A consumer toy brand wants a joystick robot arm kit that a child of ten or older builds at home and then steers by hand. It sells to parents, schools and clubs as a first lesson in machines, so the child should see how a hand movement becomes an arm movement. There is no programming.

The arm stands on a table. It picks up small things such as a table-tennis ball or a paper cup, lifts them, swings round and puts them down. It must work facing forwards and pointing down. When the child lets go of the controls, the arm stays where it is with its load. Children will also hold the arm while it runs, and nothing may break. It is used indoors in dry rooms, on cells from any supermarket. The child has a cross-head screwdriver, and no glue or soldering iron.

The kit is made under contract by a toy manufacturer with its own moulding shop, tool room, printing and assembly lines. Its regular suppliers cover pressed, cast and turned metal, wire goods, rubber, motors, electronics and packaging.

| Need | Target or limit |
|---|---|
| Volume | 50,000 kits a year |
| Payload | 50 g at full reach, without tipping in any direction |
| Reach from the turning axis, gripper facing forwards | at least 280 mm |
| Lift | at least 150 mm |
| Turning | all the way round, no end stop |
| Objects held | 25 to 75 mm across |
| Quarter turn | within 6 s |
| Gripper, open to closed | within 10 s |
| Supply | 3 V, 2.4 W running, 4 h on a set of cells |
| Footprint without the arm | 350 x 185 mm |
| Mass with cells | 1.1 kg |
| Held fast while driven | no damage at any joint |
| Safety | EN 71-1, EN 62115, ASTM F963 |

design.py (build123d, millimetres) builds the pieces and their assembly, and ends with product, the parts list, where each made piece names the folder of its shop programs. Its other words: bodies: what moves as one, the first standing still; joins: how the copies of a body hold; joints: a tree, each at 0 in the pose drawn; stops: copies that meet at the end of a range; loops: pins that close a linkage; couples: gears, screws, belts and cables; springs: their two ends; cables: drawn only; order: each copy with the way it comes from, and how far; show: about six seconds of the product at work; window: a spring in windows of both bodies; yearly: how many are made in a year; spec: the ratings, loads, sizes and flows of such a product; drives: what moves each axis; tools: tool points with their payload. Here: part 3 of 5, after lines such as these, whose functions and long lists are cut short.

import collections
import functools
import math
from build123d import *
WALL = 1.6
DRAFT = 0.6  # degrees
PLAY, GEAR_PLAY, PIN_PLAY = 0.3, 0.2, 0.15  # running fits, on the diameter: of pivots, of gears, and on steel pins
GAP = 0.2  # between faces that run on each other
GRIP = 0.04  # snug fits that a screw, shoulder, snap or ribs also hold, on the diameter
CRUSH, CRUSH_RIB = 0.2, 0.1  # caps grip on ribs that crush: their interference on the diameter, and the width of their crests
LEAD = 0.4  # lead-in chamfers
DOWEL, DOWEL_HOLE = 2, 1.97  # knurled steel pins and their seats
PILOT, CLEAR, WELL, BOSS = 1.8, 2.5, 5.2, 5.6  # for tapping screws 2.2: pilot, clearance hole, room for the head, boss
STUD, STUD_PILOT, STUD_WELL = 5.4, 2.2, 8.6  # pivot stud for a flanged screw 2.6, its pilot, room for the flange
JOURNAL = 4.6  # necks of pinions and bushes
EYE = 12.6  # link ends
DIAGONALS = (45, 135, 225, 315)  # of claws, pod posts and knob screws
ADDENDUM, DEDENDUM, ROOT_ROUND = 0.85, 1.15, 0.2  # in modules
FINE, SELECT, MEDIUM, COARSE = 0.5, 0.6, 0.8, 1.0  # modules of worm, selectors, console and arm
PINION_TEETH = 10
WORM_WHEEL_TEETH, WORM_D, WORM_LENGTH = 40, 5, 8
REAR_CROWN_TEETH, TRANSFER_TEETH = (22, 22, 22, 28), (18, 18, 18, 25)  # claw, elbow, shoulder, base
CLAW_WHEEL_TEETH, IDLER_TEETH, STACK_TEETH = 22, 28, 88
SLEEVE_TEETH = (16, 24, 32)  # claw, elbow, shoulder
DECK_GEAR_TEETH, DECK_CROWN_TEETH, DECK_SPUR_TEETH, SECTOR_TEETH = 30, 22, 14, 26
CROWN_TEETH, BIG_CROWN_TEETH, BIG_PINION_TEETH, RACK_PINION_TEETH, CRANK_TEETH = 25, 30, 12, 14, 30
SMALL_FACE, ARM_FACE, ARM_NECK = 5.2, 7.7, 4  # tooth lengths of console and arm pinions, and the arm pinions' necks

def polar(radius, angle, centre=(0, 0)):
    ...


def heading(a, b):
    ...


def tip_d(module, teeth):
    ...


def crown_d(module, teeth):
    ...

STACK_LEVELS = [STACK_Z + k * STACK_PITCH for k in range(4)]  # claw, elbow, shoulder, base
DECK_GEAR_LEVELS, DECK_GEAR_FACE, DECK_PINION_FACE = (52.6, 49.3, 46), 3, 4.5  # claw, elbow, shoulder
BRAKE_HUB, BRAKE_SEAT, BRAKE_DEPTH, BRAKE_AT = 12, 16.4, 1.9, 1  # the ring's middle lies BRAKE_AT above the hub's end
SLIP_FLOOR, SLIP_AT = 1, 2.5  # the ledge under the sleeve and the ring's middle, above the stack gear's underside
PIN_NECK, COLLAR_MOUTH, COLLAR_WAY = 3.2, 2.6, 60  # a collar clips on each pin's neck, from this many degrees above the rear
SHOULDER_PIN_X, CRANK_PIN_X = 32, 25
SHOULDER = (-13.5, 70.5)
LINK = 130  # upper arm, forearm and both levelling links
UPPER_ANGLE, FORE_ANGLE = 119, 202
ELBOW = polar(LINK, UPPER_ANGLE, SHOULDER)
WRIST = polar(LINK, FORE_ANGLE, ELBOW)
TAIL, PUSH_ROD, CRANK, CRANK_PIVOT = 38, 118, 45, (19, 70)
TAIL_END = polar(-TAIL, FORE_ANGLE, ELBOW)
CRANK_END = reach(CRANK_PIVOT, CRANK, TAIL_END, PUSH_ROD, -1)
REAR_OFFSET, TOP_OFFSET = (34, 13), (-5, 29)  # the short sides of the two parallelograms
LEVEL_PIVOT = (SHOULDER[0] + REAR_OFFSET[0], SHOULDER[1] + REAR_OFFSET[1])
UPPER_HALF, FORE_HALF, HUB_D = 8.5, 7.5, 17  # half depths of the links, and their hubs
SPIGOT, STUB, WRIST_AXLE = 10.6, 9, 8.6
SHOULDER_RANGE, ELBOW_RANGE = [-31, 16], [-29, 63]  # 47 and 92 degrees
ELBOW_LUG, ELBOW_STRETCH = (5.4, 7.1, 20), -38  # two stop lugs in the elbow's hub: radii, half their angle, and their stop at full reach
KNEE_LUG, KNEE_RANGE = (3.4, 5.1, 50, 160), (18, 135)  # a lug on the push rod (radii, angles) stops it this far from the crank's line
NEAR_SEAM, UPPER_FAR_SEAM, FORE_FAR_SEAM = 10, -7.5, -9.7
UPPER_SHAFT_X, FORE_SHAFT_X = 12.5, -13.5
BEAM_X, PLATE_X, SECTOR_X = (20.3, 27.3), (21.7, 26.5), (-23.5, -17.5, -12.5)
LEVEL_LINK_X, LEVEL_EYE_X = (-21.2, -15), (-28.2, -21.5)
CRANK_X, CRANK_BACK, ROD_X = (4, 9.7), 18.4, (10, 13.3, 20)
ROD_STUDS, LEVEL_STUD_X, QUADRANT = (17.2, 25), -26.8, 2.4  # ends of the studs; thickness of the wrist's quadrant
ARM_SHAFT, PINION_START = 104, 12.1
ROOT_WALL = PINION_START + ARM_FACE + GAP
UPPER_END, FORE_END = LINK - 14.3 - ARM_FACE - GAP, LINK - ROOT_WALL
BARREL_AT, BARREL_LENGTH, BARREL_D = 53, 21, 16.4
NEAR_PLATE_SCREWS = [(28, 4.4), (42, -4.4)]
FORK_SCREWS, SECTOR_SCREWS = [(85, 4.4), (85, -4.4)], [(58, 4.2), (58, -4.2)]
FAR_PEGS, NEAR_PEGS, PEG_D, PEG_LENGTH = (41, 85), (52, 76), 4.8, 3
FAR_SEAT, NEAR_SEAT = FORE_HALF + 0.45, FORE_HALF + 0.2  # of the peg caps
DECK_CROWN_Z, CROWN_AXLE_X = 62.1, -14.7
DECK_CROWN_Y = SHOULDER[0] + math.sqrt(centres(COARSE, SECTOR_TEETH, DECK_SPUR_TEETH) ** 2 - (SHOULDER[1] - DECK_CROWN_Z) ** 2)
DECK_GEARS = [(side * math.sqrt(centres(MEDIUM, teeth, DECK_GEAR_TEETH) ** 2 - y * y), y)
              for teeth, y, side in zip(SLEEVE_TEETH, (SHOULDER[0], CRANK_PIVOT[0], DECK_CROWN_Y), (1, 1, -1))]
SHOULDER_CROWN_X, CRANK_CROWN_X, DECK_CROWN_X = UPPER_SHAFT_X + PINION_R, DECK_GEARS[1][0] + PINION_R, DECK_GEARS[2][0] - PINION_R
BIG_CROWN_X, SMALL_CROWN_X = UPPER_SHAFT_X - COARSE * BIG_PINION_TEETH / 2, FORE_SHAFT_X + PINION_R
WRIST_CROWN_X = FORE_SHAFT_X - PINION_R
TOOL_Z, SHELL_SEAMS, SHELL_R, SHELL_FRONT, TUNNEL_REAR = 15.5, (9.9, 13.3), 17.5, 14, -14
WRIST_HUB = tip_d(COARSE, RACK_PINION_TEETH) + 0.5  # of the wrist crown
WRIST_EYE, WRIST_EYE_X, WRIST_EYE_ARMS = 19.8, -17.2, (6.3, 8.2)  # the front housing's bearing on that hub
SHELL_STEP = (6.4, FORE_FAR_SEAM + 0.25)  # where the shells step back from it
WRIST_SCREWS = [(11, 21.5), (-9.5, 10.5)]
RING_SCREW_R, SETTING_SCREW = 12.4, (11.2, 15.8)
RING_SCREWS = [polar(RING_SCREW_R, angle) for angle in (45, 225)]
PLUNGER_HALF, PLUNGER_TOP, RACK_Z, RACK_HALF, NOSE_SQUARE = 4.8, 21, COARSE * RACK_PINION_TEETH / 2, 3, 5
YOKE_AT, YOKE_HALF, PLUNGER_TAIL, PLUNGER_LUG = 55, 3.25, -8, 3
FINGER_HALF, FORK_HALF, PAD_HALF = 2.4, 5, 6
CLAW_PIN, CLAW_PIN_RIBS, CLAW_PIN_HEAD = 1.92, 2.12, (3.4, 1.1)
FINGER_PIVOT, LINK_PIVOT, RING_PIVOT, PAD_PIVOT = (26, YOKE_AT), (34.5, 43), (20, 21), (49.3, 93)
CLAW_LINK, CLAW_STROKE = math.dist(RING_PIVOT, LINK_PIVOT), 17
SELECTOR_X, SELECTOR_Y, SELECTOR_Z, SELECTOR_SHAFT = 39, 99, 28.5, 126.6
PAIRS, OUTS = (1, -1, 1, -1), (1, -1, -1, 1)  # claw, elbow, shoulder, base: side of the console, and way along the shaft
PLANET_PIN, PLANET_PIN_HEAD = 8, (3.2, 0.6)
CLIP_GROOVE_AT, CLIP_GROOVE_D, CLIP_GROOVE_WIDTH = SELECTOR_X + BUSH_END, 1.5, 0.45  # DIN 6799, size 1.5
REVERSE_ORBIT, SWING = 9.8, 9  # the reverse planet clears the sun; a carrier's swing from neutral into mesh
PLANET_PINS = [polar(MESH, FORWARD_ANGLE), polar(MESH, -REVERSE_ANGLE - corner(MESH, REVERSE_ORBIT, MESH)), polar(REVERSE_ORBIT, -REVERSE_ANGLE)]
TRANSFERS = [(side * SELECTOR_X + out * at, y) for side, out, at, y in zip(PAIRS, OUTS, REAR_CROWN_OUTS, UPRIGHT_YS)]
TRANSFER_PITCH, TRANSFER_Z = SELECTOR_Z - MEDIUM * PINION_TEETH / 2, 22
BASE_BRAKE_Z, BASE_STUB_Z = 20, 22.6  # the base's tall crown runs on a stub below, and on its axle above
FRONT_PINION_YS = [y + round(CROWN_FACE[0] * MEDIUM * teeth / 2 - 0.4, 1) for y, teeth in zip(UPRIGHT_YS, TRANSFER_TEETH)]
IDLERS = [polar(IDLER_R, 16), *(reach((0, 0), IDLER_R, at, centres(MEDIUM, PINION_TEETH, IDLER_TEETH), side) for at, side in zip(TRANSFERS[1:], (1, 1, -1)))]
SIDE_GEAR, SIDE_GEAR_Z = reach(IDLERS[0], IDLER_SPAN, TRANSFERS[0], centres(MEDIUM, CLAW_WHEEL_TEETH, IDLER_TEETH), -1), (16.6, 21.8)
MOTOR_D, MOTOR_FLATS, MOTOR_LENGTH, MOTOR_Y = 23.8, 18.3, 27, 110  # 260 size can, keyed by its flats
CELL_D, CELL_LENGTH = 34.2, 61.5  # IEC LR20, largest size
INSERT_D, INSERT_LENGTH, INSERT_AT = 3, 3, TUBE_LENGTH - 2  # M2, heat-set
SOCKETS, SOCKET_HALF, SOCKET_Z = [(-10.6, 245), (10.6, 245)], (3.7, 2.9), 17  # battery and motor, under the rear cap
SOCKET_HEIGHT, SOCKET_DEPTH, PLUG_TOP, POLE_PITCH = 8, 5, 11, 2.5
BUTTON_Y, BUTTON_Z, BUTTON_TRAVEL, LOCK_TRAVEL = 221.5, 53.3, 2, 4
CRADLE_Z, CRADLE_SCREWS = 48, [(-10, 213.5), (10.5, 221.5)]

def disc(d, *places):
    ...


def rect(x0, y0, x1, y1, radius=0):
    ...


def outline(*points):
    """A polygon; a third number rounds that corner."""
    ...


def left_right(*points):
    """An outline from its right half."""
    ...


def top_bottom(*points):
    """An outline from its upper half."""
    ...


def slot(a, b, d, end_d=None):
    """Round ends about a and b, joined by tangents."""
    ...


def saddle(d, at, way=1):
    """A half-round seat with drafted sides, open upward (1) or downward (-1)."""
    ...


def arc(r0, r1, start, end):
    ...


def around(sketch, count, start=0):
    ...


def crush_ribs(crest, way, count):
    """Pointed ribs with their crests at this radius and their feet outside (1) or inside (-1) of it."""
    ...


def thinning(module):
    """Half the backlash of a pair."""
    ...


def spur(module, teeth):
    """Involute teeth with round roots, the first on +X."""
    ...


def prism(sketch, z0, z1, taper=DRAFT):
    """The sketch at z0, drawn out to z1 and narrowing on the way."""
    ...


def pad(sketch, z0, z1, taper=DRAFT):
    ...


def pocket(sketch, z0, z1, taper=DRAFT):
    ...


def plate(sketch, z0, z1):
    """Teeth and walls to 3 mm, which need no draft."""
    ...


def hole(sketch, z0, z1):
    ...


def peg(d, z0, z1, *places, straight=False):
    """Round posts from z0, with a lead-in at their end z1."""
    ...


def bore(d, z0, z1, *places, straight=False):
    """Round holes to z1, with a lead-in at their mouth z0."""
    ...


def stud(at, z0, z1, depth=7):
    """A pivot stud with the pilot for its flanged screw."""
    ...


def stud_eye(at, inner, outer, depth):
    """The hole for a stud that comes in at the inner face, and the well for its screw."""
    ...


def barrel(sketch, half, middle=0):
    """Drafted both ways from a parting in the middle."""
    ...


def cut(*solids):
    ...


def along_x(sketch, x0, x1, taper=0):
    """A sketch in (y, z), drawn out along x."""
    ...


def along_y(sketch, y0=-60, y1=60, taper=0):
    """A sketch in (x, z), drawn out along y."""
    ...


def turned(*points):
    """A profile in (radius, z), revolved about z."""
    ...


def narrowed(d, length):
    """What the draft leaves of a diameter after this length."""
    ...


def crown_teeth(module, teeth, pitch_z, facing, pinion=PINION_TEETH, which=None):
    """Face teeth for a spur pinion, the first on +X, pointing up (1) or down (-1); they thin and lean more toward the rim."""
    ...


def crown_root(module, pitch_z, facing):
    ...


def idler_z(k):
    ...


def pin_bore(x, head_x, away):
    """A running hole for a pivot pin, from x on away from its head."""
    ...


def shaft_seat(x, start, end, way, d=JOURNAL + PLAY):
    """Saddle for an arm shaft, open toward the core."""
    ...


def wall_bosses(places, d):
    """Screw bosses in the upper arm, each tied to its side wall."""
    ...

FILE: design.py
def make_upper_core():
    step, top = 68, NEAR_SEAM
    plan = lambda i: top_bottom((ROOT_WALL + i, UPPER_HALF - i), (97 + i / 2, UPPER_HALF - i), (103 + i / 2, 12.5 - i), (UPPER_END - i, 12.5 - i))
    recess = lambda i: along_y(outline((BARREL_AT - 0.6 - i, 20), (BARREL_AT - 0.4 - i, 4 - i), (BARREL_AT + BARREL_LENGTH + 0.9 + i, 4 - i),
            (BARREL_AT + BARREL_LENGTH + 1.1 + i, 20)))
    with BuildPart() as core:
        pad(plan(0), UPPER_FAR_SEAM, top)
        cut(prism(plan(WALL), UPPER_FAR_SEAM, top - WALL) - recess(WALL))
        cut(along_x(saddle(BARREL_D + 0.6, (0, UPPER_SHAFT_X)), BARREL_AT - 1, BARREL_AT + BARREL_LENGTH + 2) & recess(0), recess(0)
            & prism(rect(0, -20, LINK, 20), 20, 6.6))
        cut(along_y(outline((step, -9), (step + 0.3, -3), (step + 6, 1.5), (UPPER_END + 1, 1.5), (UPPER_END + 1, -9))))
        pad(rect(BARREL_AT + BARREL_LENGTH + 2, -0.7, UPPER_END - 0.5, 0.7), top - 1, 1.5)
        pad(wall_bosses(SECTOR_SCREWS, 5.6), 3, UPPER_FAR_SEAM)
        bore(PILOT, UPPER_FAR_SEAM, 1.5, *SECTOR_SCREWS)
        hole(disc(CLEAR, *NEAR_PLATE_SCREWS, *FORK_SCREWS), top - WALL, top)
    return core.part

def make_near_plate():
    inner, outer = PLATE_X
    end = BARREL_AT - 0.5
    side = lambda i: along_y(outline((-20, 0), (-20, outer - i), (39 - i / 2, outer - i, 5 - i), (47 - i / 2, 17.4 - i, 3 + i), (60, 17.4 - i), (60, 0)))
    with BuildPart() as shell:
        add(prism(rect(8, -UPPER_HALF, end, UPPER_HALF), NEAR_SEAM, outer) & side(0))
        chamfer([edge for edge in shell.edges() if edge.length < 40 and abs(edge.center().Y) > 8 and edge.center().Z > 17 and 10 < edge.center().X < end - 1], 0.9)
        pad(disc(crown_d(COARSE, CROWN_TEETH) + 0.1), inner, outer)
        cut(along_y(outline((-20, 0), (-20, inner), (ROOT_WALL - 0.2, inner), (ROOT_WALL + 0.05, 0))))
        cut(prism(rect(ROOT_WALL + WALL, WALL - UPPER_HALF, end - WALL, UPPER_HALF - WALL), NEAR_SEAM, outer) & side(WALL))
        pocket(disc(25) - disc(11), inner, outer - WALL)
        peg(9, inner, inner - 3)  # journal of the shoulder crown
        add(prism(wall_bosses(NEAR_PLATE_SCREWS, 5), outer, NEAR_SEAM) & side(1.2))
        bore(PILOT, NEAR_SEAM, NEAR_SEAM + 10.5, *NEAR_PLATE_SCREWS)
        cut(shaft_seat(UPPER_SHAFT_X, ROOT_WALL - 1, ROOT_WALL + 4.2, -1), shaft_seat(UPPER_SHAFT_X, end - 3, end + 1, -1, 3))
        pin_bore(outer, SHOULDER_PIN_X, -1)
    return shell.part


def make_sector_plate():
    outer, shroud, inner = SECTOR_X
    box, blade, top = -25, (-30.5, -25.3), UPPER_FAR_SEAM
    plan = lambda i: outline((8, UPPER_HALF - i), (99 - i / 2, UPPER_HALF - i), (107 - i / 2, 1.5 - i), (LINK - 5, 1.5 - i), (LINK - 5, i - 5),
                             (LINK - 12 - i / 2, i - 15.5), (107 + i / 2, i - 15.5), (99 + i / 2, i - UPPER_HALF), (8, i - UPPER_HALF))
    face = lambda i: along_y(outline((0, 0), (0, i - 19), (26 + i / 2, i - 19), (35 + i / 2, box + i), (63 + i / 2, box + i), (71 + i / 2, blade[0] + i),
            (150, blade[0] + i), (150, 0)))
    with BuildPart() as shell:
        add(prism(plan(0), top, blade[0]) & face(0))
        cut(along_y(outline((0, 0), (0, inner), (ROOT_WALL - 0.1, inner), (ROOT_WALL + 0.1, 0))),
            along_y(outline((67.9, 0), (68.2, -20), (73, blade[1]), (150, blade[1]), (150, 0))))
        cut(prism(rect(ROOT_WALL + WALL, WALL - UPPER_HALF, 66.3, UPPER_HALF - WALL), top, box - 3) & face(WALL))
        pocket(plan(WALL + 0.2) & rect(75, -20, LINK - 10, 20), blade[1], blade[0] + WALL)
        pad(Sketch() + [rect(74, y - 0.6, 101, y + 0.6) for y in (-2.2, 2.2)], blade[0] + 1, blade[1] - 0.3)
        gussets = Sketch() + [rect(67, y - 0.7, 75, y + 0.7) for y in (-5.4, -1.8, 1.8, 5.4)]
        add(prism(gussets, blade[1] - 0.5, -15) & along_y(outline((67.5, -17), (69.5, -18), (74.6, blade[1]), (74.6, -26), (67.5, -26))))
        # Toothed shoulder end
        pad(disc(tip_d(COARSE, SECTOR_TEETH) + 0.2), shroud + 0.3, inner)
        pad(spur(COARSE, SECTOR_TEETH), shroud + 0.3, outer)
        plate(disc(10), outer, -PLATE_X[1])
        pocket(disc(20.4) - disc(8.6) - around(rect(3, -0.6, 12, 0.6), 6, 30), inner, outer + WALL)
        pocket(rect(9, WALL - UPPER_HALF, ROOT_WALL - WALL, UPPER_HALF - WALL), inner, shroud + 0.3)
        pin_bore(-PLATE_X[1], -SHOULDER_PIN_X, 1)
        # Elbow boss, whose plug enters the fork's spigot
        pad(disc(HUB_D + 1, (LINK, 0)), blade[1], -33)
        pocket(disc(HUB_D - 2.2, (LINK, 0)), -33, blade[1] - 2)
        peg(spigot_bore() + GRIP, blade[1], blade[1] + 8, (LINK, 0))
        pad(disc(6.8, (LINK, 0)), blade[1] - 1, -32)
        pocket(disc(3.8, (LINK, 0)), -32, blade[1] + 6.4)
        pad(slot(*SECTOR_SCREWS, 7.8), box + 1, top)
        pocket(disc(WELL, *SECTOR_SCREWS), box, top - WALL)
        hole(disc(CLEAR, *SECTOR_SCREWS), top - WALL, top)
    return shell.part


def spigot_d(x):
    return narrowed(SPIGOT, 8 - x)


def spigot_bore():
    return spigot_d(-25.3) - 2.8


def make_fork():
    start, top, hub = BARREL_AT + BARREL_LENGTH + 1, 16.6, (LINK, 0)
    plan = top_bottom((start, UPPER_HALF), (97, UPPER_HALF), (103, 12.5), (117, 12.5), (LINK - 3, 6))
    with BuildPart() as fork:
        pad(plan, NEAR_SEAM, top)
        add(along_x(disc(13.6, (0, UPPER_SHAFT_X)), start - 1, UPPER_END + 1) & prism(rect(start + 0.1, -9, UPPER_END - 0.1, 9), top - 1, 20))
        pocket(top_bottom((start + WALL, UPPER_HALF - WALL), (98, UPPER_HALF - WALL), (103.5, 10.8), (UPPER_END - WALL, 10.8)), NEAR_SEAM, top - WALL)
        cut(along_x(saddle(10.4, (0, UPPER_SHAFT_X), -1), start + 1, UPPER_END - 1) & prism(rect(start + WALL + 0.1, -9, UPPER_END - WALL - 0.1, 9), NEAR_SEAM, 20))
        pocket(top_bottom((UPPER_END, 7.5), (116.5, 7.5), (LINK - 6, 2)), NEAR_SEAM, 20)
        for side in (1, -1):
            pocket(rect(UPPER_END + 0.8, side * 9.2, 116.5, side * 10.8), NEAR_SEAM, top - WALL)
        add(prism(wall_bosses(FORK_SCREWS, 5.1), 19, NEAR_SEAM) & along_x(disc(12, (0, UPPER_SHAFT_X)) + rect(-8, 9, 8, top - 0.5), start, UPPER_END))
        bore(PILOT, NEAR_SEAM, NEAR_SEAM + 5.6, *FORK_SCREWS)
        cut(shaft_seat(UPPER_SHAFT_X, UPPER_END - 4.2, UPPER_END + 0.5, -1), shaft_seat(UPPER_SHAFT_X, start - 1, start + 3, -1, 3))
        # Hub: a spigot for crown, forearm housing and triangle, a stub for the beam
        pad(disc(HUB_D, hub), NEAR_SEAM, BEAM_X[0] - GAP)
        plate(disc(HUB_D, hub), NEAR_SEAM, 8)
        peg(SPIGOT, 8, -25.3, hub)
        peg(STUB, BEAM_X[0] - GAP, BEAM_X[1] + GAP, hub)
        pocket(disc(spigot_bore(), hub), -25.3, 17.5)
        r0, r1, half = ELBOW_LUG
        first_end, last_end = (FORE_ANGLE - UPPER_ANGLE + angle for angle in (ELBOW_STRETCH, ELBOW_RANGE[1]))
        pocket(Pos(hub) * around(arc(r0 - GAP, r1 + GAP, first_end - half - 0.2, last_end + half + 0.2), 2), BEAM_X[0] - GAP, 12)
        bore(PILOT, BEAM_X[1] + GAP, 20, hub)
    return fork.part


def make_double_crown():
    big_root, small_root, step = crown_root(COARSE, BIG_CROWN_X, 1), crown_root(COARSE, SMALL_CROWN_X, -1), -2.6
    with BuildPart() as crown:
        pad(disc(crown_d(COARSE, BIG_CROWN_TEETH) + 0.1), step, big_root)
        pad(disc(crown_d(COARSE, CROWN_TEETH) + 0.1), step, small_root)
        add(crown_teeth(COARSE, BIG_CROWN_TEETH, BIG_CROWN_X, 1, BIG_PINION_TEETH) + crown_teeth(COARSE, CROWN_TEETH, SMALL_CROWN_X, -1))
        pocket(disc(28.6), big_root, step + WALL)
        pocket(disc(23.6), small_root, step)
        pad(disc(14.6), step + WALL, 8 - GAP)
        pad(disc(14.2), step, FORE_FAR_SEAM + GAP)
        bore(spigot_d(8) + PLAY, 8 - GAP, -12)
    return crown.part


def make_pivot_cap():
    with BuildPart() as cap:
        add(turned((CLEAR / 2, 0), (HUB_D / 2 + 0.3, 0), (HUB_D / 2 + 0.25, 5), (HUB_D / 2 - 0.3, 5.6), (7.2, 5.6), (3, WALL), (CLEAR / 2, WALL)))
        add(prism(around(rect(3.2, -0.45, 7.3, 0.45), 8), WALL, 5.5) & turned((3.2, 1), (7.3, 1), (7.3, 5.5), (6.2, 5.5), (3.2, 2.6)))
        hole(disc(14.4) - disc(10.6), 0, 2.2)
    return cap.part


def grooves(start, end, offsets, z0, z1):
    pocket(Sketch() + [rect(start, y - 0.65, end, y + 0.65) for y in offsets], z0, z1)


def make_crank():
    inner, outer = CRANK_X
    root = crown_root(COARSE, CRANK_CROWN_X, -1)
    with BuildPart() as crank:
        pad(slot((0, 0), (CRANK, 0), 9.7, EYE) + disc(10.9), outer, inner)
        grooves(7, CRANK - 7.5, (-2.8, 0, 2.8), outer, inner + WALL)
        pad(disc(11.3) & arc(1, 9, 114, 294), root, inner)
        pad(disc(10.9), outer, CRANK_BACK)
        pad(arc(3, crown_d(COARSE, CRANK_TEETH) / 2, 114, 294), root, CRANK_BACK)  # the sector lies under the deck
        add(crown_teeth(COARSE, CRANK_TEETH, CRANK_CROWN_X, -1, which=range(10, 25)))
        pin_bore(CRANK_BACK, CRANK_PIN_X, -1)
        stud((CRANK, 0), outer, ROD_STUDS[0])
        r0, r1, start, end = KNEE_LUG
        pocket(Pos(CRANK, 0) * arc(r0 - GAP, r1 + GAP, start + KNEE_RANGE[0], end + KNEE_RANGE[1]), outer, outer - 3.3)
        pocket(Pos(CRANK, 0) * (disc(3.6) + arc(1, 4.6, -40, 40)), inner, outer - WALL)
    return crank.part


def make_push_rod():
    """From the crank to the tail; it steps outward and back on the way."""
    low, high, top = ROD_X
    plan = lambda i: outline((0, 4.8 - i), (74 - i / 3, 7 - i), (90 - i / 3, 2.5 - i), (PUSH_ROD, 4.8 - i), (PUSH_ROD, i - 4.8), (90 + i / 3, i - 8),
                             (74 + i / 3, i - 3.5), (0, i - 4.8))
    face = lambda i: along_y(outline((-10, 0), (-10, 17 - i), (74 + i / 4, 17 - i), (90 + i / 4, top - 0.4 - i), (130, top - 0.4 - i), (130, 0)))
    with BuildPart() as rod:
        add(prism(plan(0), low, top) & face(0))
        pad(disc(EYE + 0.6), low, 21)
        pad(disc(EYE, (PUSH_ROD, 0)), low, top)
        cut(along_y(outline((74, low), (90, high), (130, high), (130, 0), (74, 0))))
        cut(prism(plan(WALL) & rect(7.5, -20, PUSH_ROD - 7.5, 20), low, top) & face(WALL))
        stud_eye((0, 0), low, 21, 4)
        pad(arc(*KNEE_LUG), low, low - 3.4)
        stud((PUSH_ROD, 0), top, ROD_STUDS[1])
        pad(disc(EYE - 1.2, (PUSH_ROD, 0)), high, 8.4)
        pocket(disc(8, (PUSH_ROD, 0)), 8.4, high + 3)
    return rod.part


def make_level_link():
    outer, inner = LEVEL_LINK_X
    bow = -3
    plan = outline((0, 4.6), (14, 4.6), (24, 4.6 + bow), (LINK - 24, 4.6 + bow), (LINK - 14, 4.6 + bow), (LINK, 4.6), (LINK, -4.6), (LINK - 22, bow - 5.2),
                   (22, bow - 5.2), (0, -4.6))
    with BuildPart() as link:
        pad(plan + disc(11, (0, 0), (LINK, 0)), outer, inner)
        grooves(23, LINK - 23, (bow - 3.1, bow - 0.3, bow + 2.5), inner, outer + WALL)
        grooves(5, 21.5, (-3, -0.2), inner, outer + WALL)
        grooves(LINK - 21.5, LINK - 5, (-3.3, -0.5), inner, outer + WALL)
        pocket(disc(7, (0, 0), (LINK, 0)), inner, inner - 3)
        for at in ((0, 0), (LINK, 0)):
            stud(at, outer, LEVEL_STUD_X)
    return link.part


def make_triangle():
    outer, inner = LEVEL_EYE_X
    back, corners = -25, ((0, 0), REAR_OFFSET, TOP_OFFSET)
    with BuildPart() as triangle:
        pad(outline(*corners) + slot(*corners[:2], HUB_D, EYE) + slot(*corners[::2], HUB_D, EYE) + slot(*corners[1:], EYE), inner, back)
        pad(disc(EYE - 0.2, *corners[1:]), back, outer)
        pad(disc(HUB_D - 0.2), inner, -17.3)
        for panel in (((-5.5, 10), (-8, 22), (2, 21), (2, 10.5)), ((3.4, 10), (3.4, 29), (14, 25), (9, 6)), ((10.4, 0), (15.6, 24.4), (26.5, 19), (26, 6))):
            hole(outline(*panel), inner, back + WALL)
        bore(spigot_d(-17.3) + PLAY, -17.3, back)
        for at in corners[1:]:
            stud_eye(at, inner, outer, 1.6)
    return triangle.part


def half_pegs(stations, seam, way, seat_end=None):
    """Half of each peg on the top and bottom of the forearm; a cap over both halves closes the seam."""
    for x in stations:
        if seat_end:
            pad(Sketch() + [rect(x - 2.7, side * (FORE_HALF - 1), x + 2.7, side * FAR_SEAT) for side in (1, -1)], seam, seat_end)
        half = disc(PEG_D, (x, seam)) & rect(x - 3, seam, x + 3, seam + way * 3)
        add([along_y(half, side * (FORE_HALF - 0.5), side * (NEAR_SEAT + PEG_LENGTH)) for side in (1, -1)])


def make_peg_cap():
    with BuildPart() as cap:
        ring = lambda d: turned((d / 2, 0.6), (d / 2 + 0.4, 0), (4.4, 0), (3.5, PEG_LENGTH), (d / 2 + 0.3, PEG_LENGTH), (d / 2, PEG_LENGTH - 0.3))
        add(ring(PEG_D - GRIP / 2))
        add(ring(PEG_D - CRUSH - 0.1) & prism(crush_ribs((PEG_D - CRUSH) / 2, 1, 6), 0, PEG_LENGTH, 0))
    return cap.part


def make_beam():
    inner, outer = BEAM_X
    tail, wrist, half = (-TAIL, 0), (LINK, 0), NEAR_SEAT - 0.45
    under = lambda i: outline((-60, 0), (-60, inner), (31.9 + i, inner, 3), (32.3 + i, NEAR_SEAM), (90 - i, NEAR_SEAM), (90.2 - i, 13), (100 - i, inner),
            (150, inner), (150, 0))
    with BuildPart() as beam:
        pad(slot(tail, (0, 0), EYE + 1, 2 * half) + rect(0, -half, LINK, half) + disc(HUB_D + 0.4) + disc(HUB_D + 1, wrist), NEAR_SEAM, outer)
        for step in range(3):  # three fine steps beside the seam
            pad(rect(33, 0.15 * step - NEAR_SEAT, 89.4, NEAR_SEAT - 0.15 * step), NEAR_SEAM + 1.3 * step, NEAR_SEAM + 1.3 * (step + 1))
        cut(along_y(under(0)))
        for start, end in ((7 - TAIL, -9.5), (9.5, 30.5), (34, 60), (61.2, 88.4), (90.6, 100.8), (102, LINK - 10)):
            pocket(rect(start, 1.8 - FORE_HALF + (start < 0) * 0.6, end, FORE_HALF - 1.8 - (start < 0) * 0.6), NEAR_SEAM, outer - WALL)
        half_pegs(NEAR_PEGS, NEAR_SEAM, 1)
        pad(around(arc(*ELBOW_LUG[:2], -ELBOW_LUG[2], ELBOW_LUG[2]), 2), inner, inner - 4)
        bore(STUB + PLAY, inner, outer)
        bore(wrist_axle_d(inner) + 0.2, inner, outer, wrist)
        pocket(disc(15, wrist) - disc(11, wrist), inner, outer - WALL)
        stud_eye(tail, inner, outer, 2.5)
    return beam.part


def make_forearm_core():
    far, end = FORE_FAR_SEAM, 90
    recess = lambda i: along_y(outline((BARREL_AT - 0.6 - i, -20), (BARREL_AT - 0.4 - i, -4.9 + i), (BARREL_AT + BARREL_LENGTH + 0.9 + i, -4.9 + i),
            (BARREL_AT + BARREL_LENGTH + 1.1 + i, -20)))
    with BuildPart() as core:
        pad(rect(ROOT_WALL, -NEAR_SEAT, end + 0.5, NEAR_SEAT), NEAR_SEAM, far)
        cut(along_y(outline((15, -4.6), (28, -4.6), (32, -1), (32.3, 12), (15, 12))), along_y(outline((end, -11), (end - 0.25, 12), (95, 12), (95, -11))))
        seats = along_x(left_right((FAR_SEAT, far), (FAR_SEAT - 0.2, NEAR_SEAM)), 0, LINK)
        add(prism(Sketch() + [rect(x - 2.9, -9, x + 2.9, 9) for x in FAR_PEGS], NEAR_SEAM, far) & seats)
        cut(prism(rect(34, WALL - FORE_HALF, end - WALL, FORE_HALF - WALL), NEAR_SEAM, far + WALL) - recess(WALL))
        pocket(rect(ROOT_WALL + WALL, WALL - FORE_HALF, 28, FORE_HALF - WALL), -4.6, far + WALL)
        cut(along_x(saddle(BARREL_D + 0.6, (0, FORE_SHAFT_X), -1), BARREL_AT - 1, BARREL_AT + BARREL_LENGTH + 2) & recess(0), recess(0)
            & prism(rect(0, -20, LINK, 20), -20, -7.4))
        plate(rect(end - 0.5, -5, FORE_END, 5), far, far + 2.3)  # tongue under the front housing
        plate(rect(end - 0.6, 3.4, LINK - 28, 4.9) + rect(end - 0.6, -4.9, LINK - 28, -3.4), far + 2.3, far + 4.5)
        cap = FORE_SHAFT_X + JOURNAL / 2 + GAP
        plate(rect(ROOT_WALL + 0.3, -2.2, ROOT_WALL + 3.5, 2.2) + rect(FORE_END - 3.5, -2.2, FORE_END - 0.1, 2.2), far, cap)
        half_pegs(FAR_PEGS, far, 1)
        half_pegs(NEAR_PEGS, NEAR_SEAM, -1)
    return core.part


def make_rear_housing():
    seam, outer, end = FORE_FAR_SEAM, -19, BARREL_AT - 0.5
    with BuildPart() as housing:
        pad(top_bottom((3, 6), (9, 9.4), (ROOT_WALL + 1, 9.4), (ROOT_WALL + 5, FORE_HALF), (end, FORE_HALF)) + disc(HUB_D), seam, outer)
        cut(along_y(outline((-10, -17.1), (9, -17.1), (11, -20), (-10, -20))))
        pocket(top_bottom((9, 3), (11, 6.4), (ROOT_WALL, 6.4)), seam, outer)
        pocket(rect(ROOT_WALL + WALL, WALL - FORE_HALF, end - WALL, FORE_HALF - WALL), seam, outer + WALL)
        cut(shaft_seat(FORE_SHAFT_X, ROOT_WALL - 0.5, ROOT_WALL + 3, 1), shaft_seat(FORE_SHAFT_X, end - 3, end + 1, 1, 3))
        half_pegs(FAR_PEGS[:1], seam, -1, -15)
        bore(spigot_d(seam) + PLAY, seam, outer)
    return housing.part


def make_front_housing():
    seam, outer, start, wrist = FORE_FAR_SEAM, -18.4, BARREL_AT + BARREL_LENGTH + 1, (LINK, 0)
    inside, half = WRIST_EYE_ARMS
    plan = lambda i: top_bottom((start + i, FORE_HALF - i), (91, FORE_HALF - i), (97, 5.2 - i), (101 + i / 2, 5.2 - i), (106 + i / 2, half - i), (FORE_END - i, half - i))
    with BuildPart() as housing:
        pad(plan(0), seam, outer)
        # Two arms reach round the pinion to an eye on the wrist crown's hub: the wrist's second bearing, which keeps the two in mesh
        pad(rect(FORE_END - 1, -half, LINK, half) - rect(FORE_END - 2, -inside, LINK, inside) + disc(WRIST_EYE, wrist), seam, WRIST_EYE_X)
        bore(narrowed(WRIST_HUB, WRIST_EYE_X - crown_root(COARSE, WRIST_CROWN_X, 1)) + GEAR_PLAY, WRIST_EYE_X, seam, wrist)
        pocket(plan(WALL), seam, outer + WALL)
        cut(shaft_seat(FORE_SHAFT_X, FORE_END - 3, FORE_END + 1, 1), shaft_seat(FORE_SHAFT_X, start - 1, start + 3, 1, 3))
        half_pegs(FAR_PEGS[1:], seam, -1, -15)
    return housing.part


def wrist_axle_d(x):
    return narrowed(WRIST_AXLE, x - LEVEL_EYE_X[1])


def make_wrist_lever():
    """In (y, z) about the wrist axis. The quadrant's slot lets the gripper be set level or hanging."""
    outer, inner = LEVEL_EYE_X
    radius, level = math.hypot(*SETTING_SCREW), 180 - heading((0, 0), SETTING_SCREW)
    ends = [polar(radius, level + turn) for turn in (0, 90)]
    with BuildPart() as lever:
        pad(slot((0, 0), TOP_OFFSET, 15, EYE), inner, outer)
        plate(arc(5, radius + 3.6, level - 4, level + 90) + disc(7.2, ends[1]) + slot((0, 0), ends[1], 12, 7.1), inner, inner - QUADRANT)
        pocket(disc(STUD_WELL + 0.4, ends[0]), outer, inner - QUADRANT)
        hole(arc(radius - 1.4, radius + 1.4, level, level + 90) + disc(2.8, *ends), inner, outer)
        pocket(slot((-1.5, 9), (-3.4, 20), 9.6) - disc(EYE - 1, TOP_OFFSET) - disc(WRIST_AXLE + 1), outer, inner - QUADRANT)
        stud_eye(TOP_OFFSET, inner, outer, 1.6)
        peg(WRIST_AXLE, inner, BEAM_X[1] + GAP)
        pocket(disc(WRIST_AXLE - 3), outer, 17.5)
        bore(PILOT, BEAM_X[1] + GAP, 20)
    return lever.part


def make_wrist_crown():
    root, back = crown_root(COARSE, WRIST_CROWN_X, 1), LEVEL_EYE_X[1] + GAP
    with BuildPart() as crown:
        plate(disc(crown_d(COARSE, CROWN_TEETH)), back, root)
        add(crown_teeth(COARSE, CROWN_TEETH, WRIST_CROWN_X, 1))
        pad(disc(WRIST_HUB), root, -RACK_HALF - 0.3)
        plate(spur(COARSE, RACK_PINION_TEETH), -RACK_HALF - 0.3, RACK_HALF)
        bore(WRIST_AXLE + PLAY, back, RACK_HALF)
    return crown.part


# ---- Wrist housing: X ahead of the wrist axis, Y across, z up
def wrist_plan(far_ear=False):
    far = [(SHELL_FRONT, LEVEL_EYE_X[1]), (8.4, LEVEL_EYE_X[1]), (8.4, -SHELL_R)] if far_ear else [(SHELL_FRONT, -SHELL_R)]
    step_x, step_y = SHELL_STEP
    return outline((SHELL_FRONT, 23), (12.2, 25.4), (9.8, 25.4), (8, 23), (8, 19.6), (1, SHELL_R), (1, 6.7), (-6, 6.7), (-6.4, 13.6, 2), (-12.6, 13.6, 2),
                   (TUNNEL_REAR, 6.7),
                   (TUNNEL_REAR, -6.7), (1, -6.7), (1, step_y), SHELL_STEP, (step_x, -SHELL_R), *far[::-1])


def wrist_shell(way):
    """The upper (1) or lower (-1) half: a ribbed drum, ears for the screws, and a tunnel for the plunger."""
    seam = SHELL_SEAMS[way > 0]
    steps = [point for k in range(4) for point in ((SHELL_R - 0.6, SHELL_FRONT - 2.1 * k - 1.5), (SHELL_R, SHELL_FRONT - 2.1 * k - 2.1))]
    profile = turned((0, SHELL_FRONT + 1), (SHELL_R - 0.3, SHELL_FRONT + 1), (SHELL_R, SHELL_FRONT), *steps, (SHELL_R, 0), (0, -0.6))
    body = prism(wrist_plan(way > 0), seam, seam + way * 20)
    ears = along_x(left_right((30, seam - way), (30, seam + way * 4.6), (16, seam + way * 5.4), (7, seam + way * (7.5 + 2 * way))), -20, 20)
    return (body & Pos(0, 0, SHELL_SEAMS[1] - 0.1) * Rot(0, 90, 0) * profile) + (body & ears)


def shell_pin(way):
    """Side core for the pilot of a link ring screw."""
    return along_x(disc(PILOT, (0, TOOL_Z + way * RING_SCREW_R)), SHELL_FRONT - 5.4, 50)


def setting_pin():
    return along_y(disc(STUD_PILOT, SETTING_SCREW), -15.2, -60)


def axle_pin():
    """Side core for the wrist axle's bore."""
    return along_y(disc(wrist_axle_d(-60) + 0.2), -60, BEAM_X[0], DRAFT)


def make_upper_shell():
    seam = SHELL_SEAMS[1]
    with BuildPart() as shell:
        add(wrist_shell(1))
        pocket(rect(TUNNEL_REAR - 1, -PLUNGER_HALF - 0.3, SHELL_FRONT + 1, PLUNGER_HALF + 0.3), seam, PLUNGER_TOP + GAP)
        hole(rect(TUNNEL_REAR - 1, -1.8, PLUNGER_TAIL + PLUNGER_LUG + 0.05, 1.8), PLUNGER_TOP, PLUNGER_TOP + 3)  # its end stops the open claw
        room = along_x(saddle(2 * SHELL_R - 4.4, (0, seam), -1), 0, 20)
        cut(prism(rect(2.8, -14, SHELL_FRONT - 1.8, 14) - rect(7.8, -2, 14, 2) - rect(0, -15, SHELL_STEP[0] + 1.8, SHELL_STEP[1] + 1.8), seam, 35) & room)
        pocket(disc(WELL - 0.5, *WRIST_SCREWS), seam + 9.5, seam + WALL)
        hole(disc(CLEAR, *WRIST_SCREWS), seam, seam + WALL)
        cut(shell_pin(1), setting_pin())
    return shell.part


def make_middle_plate():
    low, high = SHELL_SEAMS
    with BuildPart() as middle:
        pad(wrist_plan() & rect(-20, PLUNGER_HALF + GAP, 20, 30), low, high)
        hole(disc(CLEAR, *WRIST_SCREWS), low, high)
        pocket(rect(3, 7, 12, 14.5, 1), high, low)
    return middle.part


def make_lower_shell():
    seam, bed = SHELL_SEAMS[0], RACK_Z + DEDENDUM * COARSE - GAP
    with BuildPart() as shell:
        add(wrist_shell(-1))
        pad(wrist_plan() & rect(-20, -30, 20, -PLUNGER_HALF - 0.3), *SHELL_SEAMS)
        add(prism(rect(-7.6, RACK_HALF + 0.3, 7.6, BEAM_X[0] - GAP), bed, -8) & along_y(slot((0, 0), (0, 8), 14, 14.6)))  # bearing on the wrist axle
        cut(along_y(saddle(tip_d(COARSE, RACK_PINION_TEETH) + 1.2, (0, 0), -1), -30, 30) & prism(rect(-12, -31, 12, RACK_HALF + 0.5), -9, 10))
        hole(rect(TUNNEL_REAR - 1, -PLUNGER_HALF - 0.3, SHELL_FRONT + 1, PLUNGER_HALF + 0.3), seam, bed)
        hole(rect(TUNNEL_REAR - 1, -RACK_HALF - 0.3, SHELL_FRONT + 1, RACK_HALF + 0.3), bed, RACK_Z - COARSE - GAP)
        pocket(rect(7, 6.6, 12.4, 11.5), seam, 1.5)
        cut(along_y(saddle(WRIST_EYE + 0.6, (0, 0), -1) + rect(0, -10, 20, 2), -30, SHELL_STEP[1]))  # room for the front housing's eye
        pocket(rect(SHELL_STEP[0] + WALL, -6.7, 12.4, -15.4), SHELL_SEAMS[1], seam)
        pocket(rect(10, -6.8, 12.3, -13), seam, 5.5)
        pocket(rect(2.6, 6.7, 12.3, 15), seam, 6.6)
        bore(PILOT, seam, seam - 6.5, *WRIST_SCREWS)
        cut(shell_pin(-1), axle_pin())
    return shell.part


def nose_pin():
    return along_x(disc(PILOT, (0, 0)), YOKE_AT - 3, 90)


def make_plunger():
    """X along the tool axis from the wrist axis, Y up from the tool axis, z across."""
    top, bed, start, shoulder, blade = PLUNGER_TOP - TOOL_Z, RACK_Z + DEDENDUM * COARSE - TOOL_Z, PLUNGER_TAIL, YOKE_AT - YOKE_HALF, 3.2
    lean, pitch, half = math.tan(math.radians(20)), math.pi * COARSE, (math.pi * COARSE / 2 - thinning(COARSE)) / 2
    tooth = left_right((half + (DEDENDUM + 0.1) * lean, bed + 0.1), (half - ADDENDUM * lean, bed - ADDENDUM - DEDENDUM))
    with BuildPart() as plunger:
        add(barrel(outline((start, bed), (19, bed), (21, -blade), (shoulder, -blade), (shoulder, blade), (17, blade), (14.5, top), (start, top)), PLUNGER_HALF))
        plate(Sketch() + [Pos((k + 0.5) * pitch, 0) * tooth for k in range(-2, 6)], -RACK_HALF, RACK_HALF)
        plate(rect(start + 0.1, top - 0.2, start + PLUNGER_LUG, top + 1.5), -1.5, 1.5)  # stop lug
        add(barrel(rect(shoulder - 1, -NOSE_SQUARE / 2, YOKE_AT + YOKE_HALF - 0.1, NOSE_SQUARE / 2), NOSE_SQUARE / 2))
        room = outline((start + WALL, bed + WALL), (18.2, bed + WALL), (20.2, WALL - blade), (31.5, WALL - blade), (31.5, blade - WALL), (16.3, blade - WALL),
                       (13.8, top - WALL), (start + WALL, top - WALL))
        pocket(room + rect(33, WALL - blade, shoulder - WALL, blade - WALL), PLUNGER_HALF, WALL - PLUNGER_HALF)
        cut(nose_pin())
    return plunger.part


def fork_pins(radius, z, end=50):
    """Side cores along Y for the pins of two opposite forks."""
    return [along_y(disc(DOWEL_HOLE, (side * radius, z)), -FORK_HALF - 0.5, end) for side in (1, -1)]


def ring_pins():
    return [Rot(0, 0, 90 * k) * fork_pins(*RING_PIVOT)[0] for k in range(4)]


def make_link_ring():
    """z along the tool axis from the wrist axis; the forks lie on X and Y."""
    (radius, z), base = RING_PIVOT, SHELL_FRONT
    cheek = along_y(outline((10, base), (radius - 3, base), (radius + 3.2, z - 2.2, 2), (radius + 3.2, z + 3, 2), (10, z + 3)))
    with BuildPart() as ring:
        add(turned((10.2, base), (15.4, base), (15.4, base + WALL), (14.4, base + WALL + 1), (14.3, z + 1.6), (13.2, z + 2.7), (12.2, z + 2.7), (12.1, z + 1),
                   (10.3, z + 1)))
        fork = prism(rect(12.8, FINGER_HALF + GAP, 26, FORK_HALF + 0.1) + rect(12.8, -FINGER_HALF - GAP, 26, -FORK_HALF - 0.1), base, z + 4) & cheek
        add([Rot(0, 0, 90 * k) * fork for k in range(4)])
        pocket(disc(WELL - 0.4, *RING_SCREWS), z + 4, base + WALL)
        hole(disc(CLEAR, *RING_SCREWS), base, base + WALL)
        cut(*ring_pins())
    return ring.part


def make_claw_yoke():
    """Two of them, half-lapped, make the cross."""
    radius = FINGER_PIVOT[0]
    arm = lambda side: top_bottom(*[(side * x, y) for x, y in ((8.1, 3.2), (13, 3.2), (15.5, FORK_HALF), (radius + 4, FORK_HALF))]) - rect(side * (radius - 8.5),
            -FINGER_HALF - GAP, side * 40, FINGER_HALF + GAP)
    with BuildPart() as yoke:
        add(barrel(arm(1) + arm(-1), YOKE_HALF) & along_y(outline(*[(side * (radius + 3.4), way * (YOKE_HALF + 0.1), 2.6)
                for side, way in ((1, 1), (-1, 1), (-1, -1), (1, -1))])))
        pad(disc(15.8) + rect(-9, -3.2, 9, 3.2), 0, YOKE_HALF)
        hole(disc(13) - disc(11.4), YOKE_HALF, YOKE_HALF - 0.6)
        pocket(Rot(0, 0, 45) * rect(*[side * (NOSE_SQUARE / 2 + 0.08) for side in (-1, -1, 1, 1)]), 0, YOKE_HALF)
        for way in (1, -1):
            hole(rect(9.4, -1.7, 16.2, 1.7) + rect(-9.4, -1.7, -16.2, 1.7), way * YOKE_HALF, way * 0.8)
        cut(*fork_pins(radius, 0))
    return yoke.part


def make_claw_nose():
    with BuildPart() as nose:
        add(turned((CLEAR / 2, 0), (4.8, 0), (4.75, 2.8), (3.5, 4.4), (2.3, 4.4), (2.25, WALL), (CLEAR / 2, WALL)))
    return nose.part


def make_finger():
    """In its plane, open: X from the tool axis, Y ahead of the wrist axis."""
    plan = outline((24, 53), (31, 47.5, 4), (32.2, 42), (37, 42.2), (49, 50, 10), (55, 56.5, 10), (60.5, 67, 3), (59, 84, 30), (55.8, 101.5, 1), (52, 101, 1), (50.5, 93),
                   (51, 72, 3), (48.3, 66, 3), (42.5, 56.5, 6), (37, 54, 6), (31.5, 55.5, 3), (27.5, 57.4))
    panels = (((33.5, 48), (38.6, 44.8), (48, 51), (50, 53), (46, 58.5), (43.2, 55), (37.6, 52.6), (31, 53.6)),
              ((54.9, 59.2), (59.2, 67.2), (58.3, 79), (52.1, 79), (52.1, 71.7), (49.3, 65.3), (48.5, 63.8)),
              ((58.2, 80.2), (54.9, 99.5), (53.2, 99), (53.6, 91), (52.1, 88), (52.1, 80.2)))
    socket = lambda i: Pos(51.4, 58.4) * Rot(0, 0, -37) * rect(i - 3, i - 2, 3 - i, 2 - i)
    with BuildPart() as finger:
        add(barrel(plan + disc(6, FINGER_PIVOT, LINK_PIVOT), FINGER_HALF))
        for side in (1, -1):
            hole(Sketch() + [outline(*panel) for panel in panels], side * FINGER_HALF, side * 0.7)
        add(barrel(disc(6.6, PAD_PIVOT), PAD_HALF - WALL))
        pad(socket(0), 0, FINGER_HALF + 3.2)
        pocket(socket(1), FINGER_HALF + 3.2, 1)
        hole(disc(DOWEL + PIN_PLAY, FINGER_PIVOT, LINK_PIVOT) + disc(DOWEL_HOLE, PAD_PIVOT), -PAD_HALF, PAD_HALF)
    return finger.part


def make_mirrored_finger():
    with BuildPart() as finger:
        add(mirror(make_finger(), Plane.XY, mode=Mode.PRIVATE))
    return finger.part


def link_pins():
    return [along_y(disc(DOWEL + PIN_PLAY), -FINGER_HALF - 0.5, 30), along_y(disc(DOWEL_HOLE, (CLAW_LINK, 0)), -FORK_HALF - 0.5, 30)]


def make_claw_link():
    """X from the ring's pin to the finger's, Y along the pins."""
    plan = top_bottom((-4, FINGER_HALF), (CLAW_LINK - 14, FINGER_HALF), (CLAW_LINK - 12.5, FORK_HALF), (CLAW_LINK + 4, FORK_HALF)) - rect(CLAW_LINK - 5.5,
            -FINGER_HALF - GAP, CLAW_LINK + 5, FINGER_HALF + GAP)
    side = along_y(disc(5.6) + rect(0, -1.7, CLAW_LINK, 1.7) + disc(6.2, (CLAW_LINK, 0)))
    with BuildPart() as link:
        add(barrel(plan, 4) & side)
        for way in (1, -1):
            hole(rect(CLAW_LINK - 11.5, -3.6, CLAW_LINK - 6.8, 3.6, 1), way * 3, way * 0.7)
        cut(*link_pins())
    return link.part


def pad_pin():
    return along_y(disc(DOWEL_HOLE), -PAD_HALF - 0.5, 30)


def make_finger_pad():
    """X from its pin back along the finger, z toward the tool axis."""
    back = PAD_PIVOT[0] - 50.5
    side = along_y(disc(6.2) + outline((0, back), (15.5, back - 0.36), (15.5, 1.2), (12.5, 3.2), (4, 2.2), (0, 2.2)))
    with BuildPart() as tip:
        add(barrel(rect(-4, -PAD_HALF, 17, PAD_HALF) - rect(-5, WALL - PAD_HALF - 0.1, 3.6, PAD_HALF - WALL + 0.1), 4) & side)
        hole(rect(5.2, -4.6, 14, -0.7) + rect(5.2, 0.7, 14, 4.6), 4, 0.4)
        cut(pad_pin())
    return tip.part


def make_claw_pin(length=2 * FORK_HALF):
    """From under its slit head. A snug shoulder with four ribs that crush holds it in the first cheek."""
    (head, height), radius, shoulder, grip = CLAW_PIN_HEAD, CLAW_PIN / 2, (DOWEL_HOLE + GRIP / 2) / 2, length / 2 - FINGER_HALF - GAP
    crest = CLAW_PIN_RIBS / 2
    with BuildPart() as pin:
        add(turned((0, -height), (head / 2 - 0.2, -height), (head / 2, GAP - height), (head / 2, 0), (shoulder, 0), (shoulder, grip), (radius, grip + GAP),
                   (radius, length - LEAD), (radius - 0.3, length), (0, length)))
        lead_in = turned((0, 0), (crest + 0.1, 0), (crest + 0.1, grip - 0.8), (radius, grip - 0.1), (0, grip - 0.1))
        add(lead_in & prism(crush_ribs(crest, -1, 4), 0, grip, 0))
        hole(rect(-0.3, -head, 0.3, head), -height, 0.3 - height)
    return pin.part


def make_pad_pin():
    return make_claw_pin(2 * PAD_HALF)


# ---- Bought parts
def make_tapping_screw(length):
    """Pan head 2.2 for plastics."""
    with BuildPart() as screw:
        add(turned((0, -length), (0.2, -length), (1.1, 1.76 - length), (1.1, 0), (2.1, 0), (2.1, 1.06), (1.4, 1.8), (0, 1.8)))
        hole(rect(-1.2, -0.25, 1.2, 0.25) + rect(-0.25, -1.2, 0.25, 1.2), 1.8, 0.9)
    return screw.part


def make_flange_screw(length):
    with BuildPart() as screw:
        add(turned((0, -length), (0.8, -length), (1.3, 0.8 - length), (1.3, 0), (4, 0), (4, 0.6), (2.4, 0.7), (2.3, 1.5), (1.6, 2.1), (0, 2.1)))
        hole(rect(-1.4, -0.3, 1.4, 0.3) + rect(-0.3, -1.4, 0.3, 1.4), 2.1, 1)
    return screw.part


def make_steel_pin(length, d=DOWEL):
    with BuildPart() as pin:
        plate(disc(d), 0, length)
        chamfer(pin.edges().filter_by(GeomType.CIRCLE), 0.2)
    return pin.part

def make_headed_pin():
    head, height = PLANET_PIN_HEAD
    with BuildPart() as pin:
        peg(DOWEL, 0, -PLANET_PIN, straight=True)
        plate(disc(head), 0, height)
    return pin.part


def make_machine_screw(length):
    """ISO 7045, M2."""
    with BuildPart() as screw:
        add(turned((0, -length), (0.75, -length), (1, 0.25 - length), (1, 0), (2, 0), (2, 0.7), (1.2, 1.6), (0, 1.6)))
        hole(rect(-1, -0.25, 1, 0.25) + rect(-0.25, -1, 0.25, 1), 1.6, 0.7)
    return screw.part


def make_insert():
    with BuildPart() as insert:
        plate(disc(INSERT_D) - disc(2), 0, -INSERT_LENGTH)
    return insert.part


def make_retaining_washer():
    with BuildPart() as washer:
        plate(disc(4) - disc(2 - GRIP), 0, 0.4)
    return washer.part


def make_thrust_washer():
    with BuildPart() as washer:
        plate(disc(6) - disc(2.7), 0, 0.5)
    return washer.part


def make_e_clip():
    with BuildPart() as clip:
        plate(disc(4) - disc(CLIP_GROOVE_D) - rect(0, -0.64, 2.1, 0.64), 0, 0.4)
    return clip.part


def make_rubber_foot(d, height):
    with BuildPart() as foot:
        add(turned((0, 0), (d / 2, 0), (d / 2 - 0.3, -height), (0, -height)))
    return foot.part


def make_cell():
    with BuildPart() as cell:
        plate(disc(CELL_D), 0, CELL_LENGTH - 1.5)
        plate(disc(8), CELL_LENGTH - 1.5, CELL_LENGTH)
    return cell.part


def make_motor():
    """Its shaft points along +z from the front face."""
    with BuildPart() as motor:
        plate(disc(MOTOR_D) & left_right((MOTOR_FLATS / 2, -15), (MOTOR_FLATS / 2, 15)), 0, -MOTOR_LENGTH)
        plate(disc(6.2), 1.6, -MOTOR_LENGTH - 2)
        plate(rect(5, 3, 7, 3.4) + rect(-7, 3, -5, 3.4), -MOTOR_LENGTH, -MOTOR_LENGTH - 3.5)
        hole(disc(2.05), 1.6, -MOTOR_LENGTH)
    return motor.part


def make_motor_shaft():
    with BuildPart() as shaft:
        peg(2, 1 - MOTOR_LENGTH, MOTOR_Y - SELECTOR_Y + WORM_LENGTH / 2 - 0.5, straight=True)
    return shaft.part


def make_worm():
    """Right-handed, one start; a groove crosses +X at z = 0."""
    lead, pitch, lean = math.pi * FINE, WORM_D / 2, math.tan(math.radians(20))
    half = lambda r: lead / 4 + 0.12 + (r - pitch) * lean
    root, over = pitch - DEDENDUM * FINE, pitch + FINE + 0.1
    groove = Plane.XZ * outline((root, -half(root)), (over, -half(over)), (over, half(over)), (root, half(root)))
    turn = Solid.sweep(groove.face(), Wire([Edge.make_helix(lead, lead, pitch)]), is_frenet=True)
    with BuildPart() as worm:
        plate(disc(WORM_D + 2 * ADDENDUM * FINE) - disc(2 - GRIP), -WORM_LENGTH / 2, WORM_LENGTH / 2)
        for k in range(-4, 4):
            cut(Pos(0, 0, k * lead) * turn)
    return worm.part


def make_switch():
    with BuildPart() as switch:
        plate(rect(-5, -5, 5, 5), 0, 0.8)
        plate(rect(-4, -4, 4, 4), 0, -6)
        plate(rect(-3, 2.5, -1.4, 2.9) + rect(1.4, 2.5, 3, 2.9), -6, -9.5)
        hole(rect(-1.6, -1.6, 1.6, 1.6), 0.8, -4)
    return switch.part


def make_switch_plunger():
    with BuildPart() as plunger:
        plate(rect(-1.5, -1.5, 1.5, 1.5), BUTTON_TRAVEL - 4, BUTTON_Z - CRADLE_Z - WALL + 3)
    return plunger.part


def plug_section(grow=0.0):
    """Its key, on +Y, lets the plug in one way only."""
    return rect(-2.9 - grow, -2.1 - grow, 2.9 + grow, 2.1 + grow) + rect(-0.6, 0, 0.6, SOCKET_HALF[1])


def make_socket():
    wide, deep = SOCKET_HALF
    with BuildPart() as socket:
        plate(rect(-wide, -deep, wide, deep), 0, SOCKET_HEIGHT)
        hole(plug_section(), SOCKET_HEIGHT, SOCKET_HEIGHT - SOCKET_DEPTH)
    return socket.part


def make_plug():
    wide, deep = SOCKET_HALF
    with BuildPart() as plug:
        plate(plug_section(GRIP / 2), SOCKET_HEIGHT - SOCKET_DEPTH, SOCKET_HEIGHT)
        plate(rect(-wide, -deep, wide, deep), SOCKET_HEIGHT, PLUG_TOP)
    return plug.part


def make_disc_component(d, pitch):
    """Fuse and capacitor: a disc on two leads that end at z = 0."""
    with BuildPart() as component:
        add(along_y(disc(d, (0, 4 + d / 2)), -1.2, 1.2))
        for side in (1, -1):
            add(along_y(outline((side * (pitch / 2 - 0.25), 0), (side * (pitch / 2 + 0.25), 0), (side * (pitch / 2 + 0.25), 2.5), (side * 1.3, 5.4), (side * 0.9, 5),
                                (side * (pitch / 2 - 0.25), 2.2)), -0.25, 0.25))
    return component.part


# ---- Places
def across(at, angle=0, x=0):
    """A piece of the arm at (y, z): its z is the robot's x."""
    return Plane.YZ.location * Pos(*at, x) * Rot(0, 0, angle)


def aimed(at, x, z):
    return Location(Plane(at, x_dir=x, z_dir=z))


def lifted(place, z):
    return place * Pos(0, 0, z)


def flipped(place, z=0):
    return place * Pos(0, 0, z) * Rot(180, 0, 0)


def downward(points, z, frame=Pos()):
    """Screws whose heads bear at height z of the frame."""
    return [frame * Pos(*at, z) for at in points]


def upward(points, z, frame=Pos()):
    return [flipped(place) for place in downward(points, z, frame)]


def shifted(at, by):
    return at[0] + by[0], at[1] + by[1]


def meshed(gear, teeth, mate, mate_teeth, z=0, mate_z=0):
    """Turns a gear until its teeth enter its mate's gaps. z and mate_z: where the teeth lie on their pieces' axes."""
    own, other = lifted(gear, z), lifted(mate, mate_z)
    bearing = lambda a, b: heading((0, 0), tuple((a.inverse() * b).position))
    way = other.position - own.position
    sense = -math.copysign(1, own.z_axis.direction.cross(way).dot(other.z_axis.direction.cross(way)))
    phase = 0.5 + sense * bearing(other, own) * mate_teeth / 360
    return Gear(gear * Rot(0, 0, bearing(own, other) - phase * 360 / teeth), sense * mate_teeth / teeth)


Gear = collections.namedtuple("Gear", "place ratio")  # ratio: turns for one turn of its mate
X, Y, Z, SIDES = Vector(1, 0, 0), Vector(0, 1, 0), Vector(0, 0, 1), (1, -1)
MOTIONS = ("claw", "elbow", "shoulder", "base")

# Arm and claw
UPPER, FORE = across(SHOULDER, UPPER_ANGLE), across(ELBOW, FORE_ANGLE)
CRANK_PLACE, PUSH_ROD_PLACE = across(CRANK_PIVOT, heading(CRANK_PIVOT, CRANK_END)), across(CRANK_END, heading(CRANK_END, TAIL_END))
LEVEL_EYES = [LEVEL_PIVOT, shifted(ELBOW, REAR_OFFSET), shifted(ELBOW, TOP_OFFSET), shifted(WRIST, TOP_OFFSET)]
PIVOT_PINS = [flipped(across(SHOULDER, x=SHOULDER_PIN_X)), across(SHOULDER, x=-SHOULDER_PIN_X), flipped(across(CRANK_PIVOT, x=CRANK_PIN_X))]
COLLAR_FROM = Vector(0, *polar(1, COLLAR_WAY))
PIN_COLLARS = [aimed(place.position, -COLLAR_FROM, place.z_axis.direction) for place in PIVOT_PINS]
PIVOT_CAPS = [across(at, x=BEAM_X[1] + GAP) for at in (ELBOW, WRIST)]
PEG_CAPS = [FORE * Pos(x, side * seat, seam) * Rot(-90 * side, 0, 0) for pegs, seat, seam in ((FAR_PEGS, FAR_SEAT, FORE_FAR_SEAM), (NEAR_PEGS, NEAR_SEAT, NEAR_SEAM))
            for x in pegs for side in SIDES]
GRIPPER = aimed((0, *WRIST), -Y, Z)
TOOL = GRIPPER * Pos(0, 0, TOOL_Z) * Rot(0, 90, 0) * Rot(0, 0, -DIAGONALS[0])
FINGERS = [TOOL * Rot(0, 0, 90 * k) * Rot(90, 0, 0) for k in range(4)]
PIN_SIDES = (-1, -1, 1, 1)  # of each finger: where the heads of its pins lie


def claw_pins(at, half):
    return [place * aimed((*at, side * half), X, -side * Z) for place, side in zip(FINGERS, PIN_SIDES)]


# The gear trains, from each link back to its selector
UPPER_SPAN, FORE_SPAN = UPPER_END + ARM_FACE + GAP - PINION_START, LINK - 2 * PINION_START
WRIST_CROWN = across(WRIST, 90)
FORE_SHAFT = meshed(FORE * Pos(PINION_START, 0, FORE_SHAFT_X) * Rot(0, 90, 0), PINION_TEETH, WRIST_CROWN, CROWN_TEETH, FORE_SPAN, WRIST_CROWN_X)
DOUBLE_CROWN = meshed(across(ELBOW), CROWN_TEETH, FORE_SHAFT.place, PINION_TEETH, SMALL_CROWN_X)
UPPER_SHAFT = meshed(UPPER * Pos(PINION_START, 0, UPPER_SHAFT_X) * Rot(0, 90, 0), BIG_PINION_TEETH, DOUBLE_CROWN.place, BIG_CROWN_TEETH, UPPER_SPAN, BIG_CROWN_X)
SHOULDER_CROWN = meshed(across(SHOULDER), CROWN_TEETH, UPPER_SHAFT.place, PINION_TEETH, SHOULDER_CROWN_X)
DECK_CROWN = meshed(across((DECK_CROWN_Y, DECK_CROWN_Z)), DECK_SPUR_TEETH, UPPER, SECTOR_TEETH)
DECK_TRAIN = [meshed(Pos(*at, level), PINION_TEETH, crown, teeth, mate_z=x) for at, level, (crown, teeth, x) in zip(DECK_GEARS, DECK_GEAR_LEVELS, (
    (SHOULDER_CROWN.place, CROWN_TEETH, SHOULDER_CROWN_X), (CRANK_PLACE, CRANK_TEETH, CRANK_CROWN_X), (DECK_CROWN.place, DECK_CROWN_TEETH, DECK_CROWN_X)))]
SLEEVES = [meshed(Pos(), teeth, gear.place, DECK_GEAR_TEETH) for teeth, gear in zip(SLEEVE_TEETH, DECK_TRAIN)]
STACK = [lifted(place, level) for place, level in zip([*(sleeve.place for sleeve in SLEEVES), Pos()], STACK_LEVELS)]
IDLER_TRAIN = [meshed(Pos(*IDLERS[k], idler_z(k)), IDLER_TEETH, STACK[k], STACK_TEETH) for k in range(4)]
SIDE_TRAIN = meshed(Pos(*SIDE_GEAR), IDLER_TEETH, IDLER_TRAIN[0].place, IDLER_TEETH)
TRANSFER_TRAIN = [meshed(Pos(*at), PINION_TEETH if k else CLAW_WHEEL_TEETH, (IDLER_TRAIN[k] if k else SIDE_TRAIN).place, IDLER_TEETH) for k, at in enumerate(TRANSFERS)]
TRANSFER_SHAFTS = [meshed(aimed((x, y, SELECTOR_Z), X, Y), PINION_TEETH, crown.place, teeth, mate_z=TRANSFER_PITCH)
                   for (x, _), y, crown, teeth in zip(TRANSFERS, FRONT_PINION_YS, TRANSFER_TRAIN, TRANSFER_TEETH)]
BRAKES = [*(Pos(*at, level + BRAKE_AT) * Rot(0, 0, heading((0, 0), at)) for at, level in zip(DECK_GEARS, DECK_GEAR_LEVELS)), Pos(*TRANSFERS[3], BASE_BRAKE_Z + BRAKE_AT)]
CLUTCH_RINGS = [lifted(place, SLIP_AT) for place in STACK[:3]]

THROWS = (1, -1, -1, 1)  # rod forward (-1) or back (1)
KINDS = ("outer", "outer", "inner", "inner")
SELECTORS = [aimed((side * SELECTOR_X, SELECTOR_Y, SELECTOR_Z), -Z, out * X) for side, out in zip(PAIRS, OUTS)]
CARRIERS = [place * Rot(0, 0, out * (throw * SWING - 90)) for place, out, throw in zip(SELECTORS, OUTS, THROWS)]
PLANET_SEATS = [[place * Pos(x, -out * y) for x, y in PLANET_PINS] for place, out in zip(CARRIERS, OUTS)]
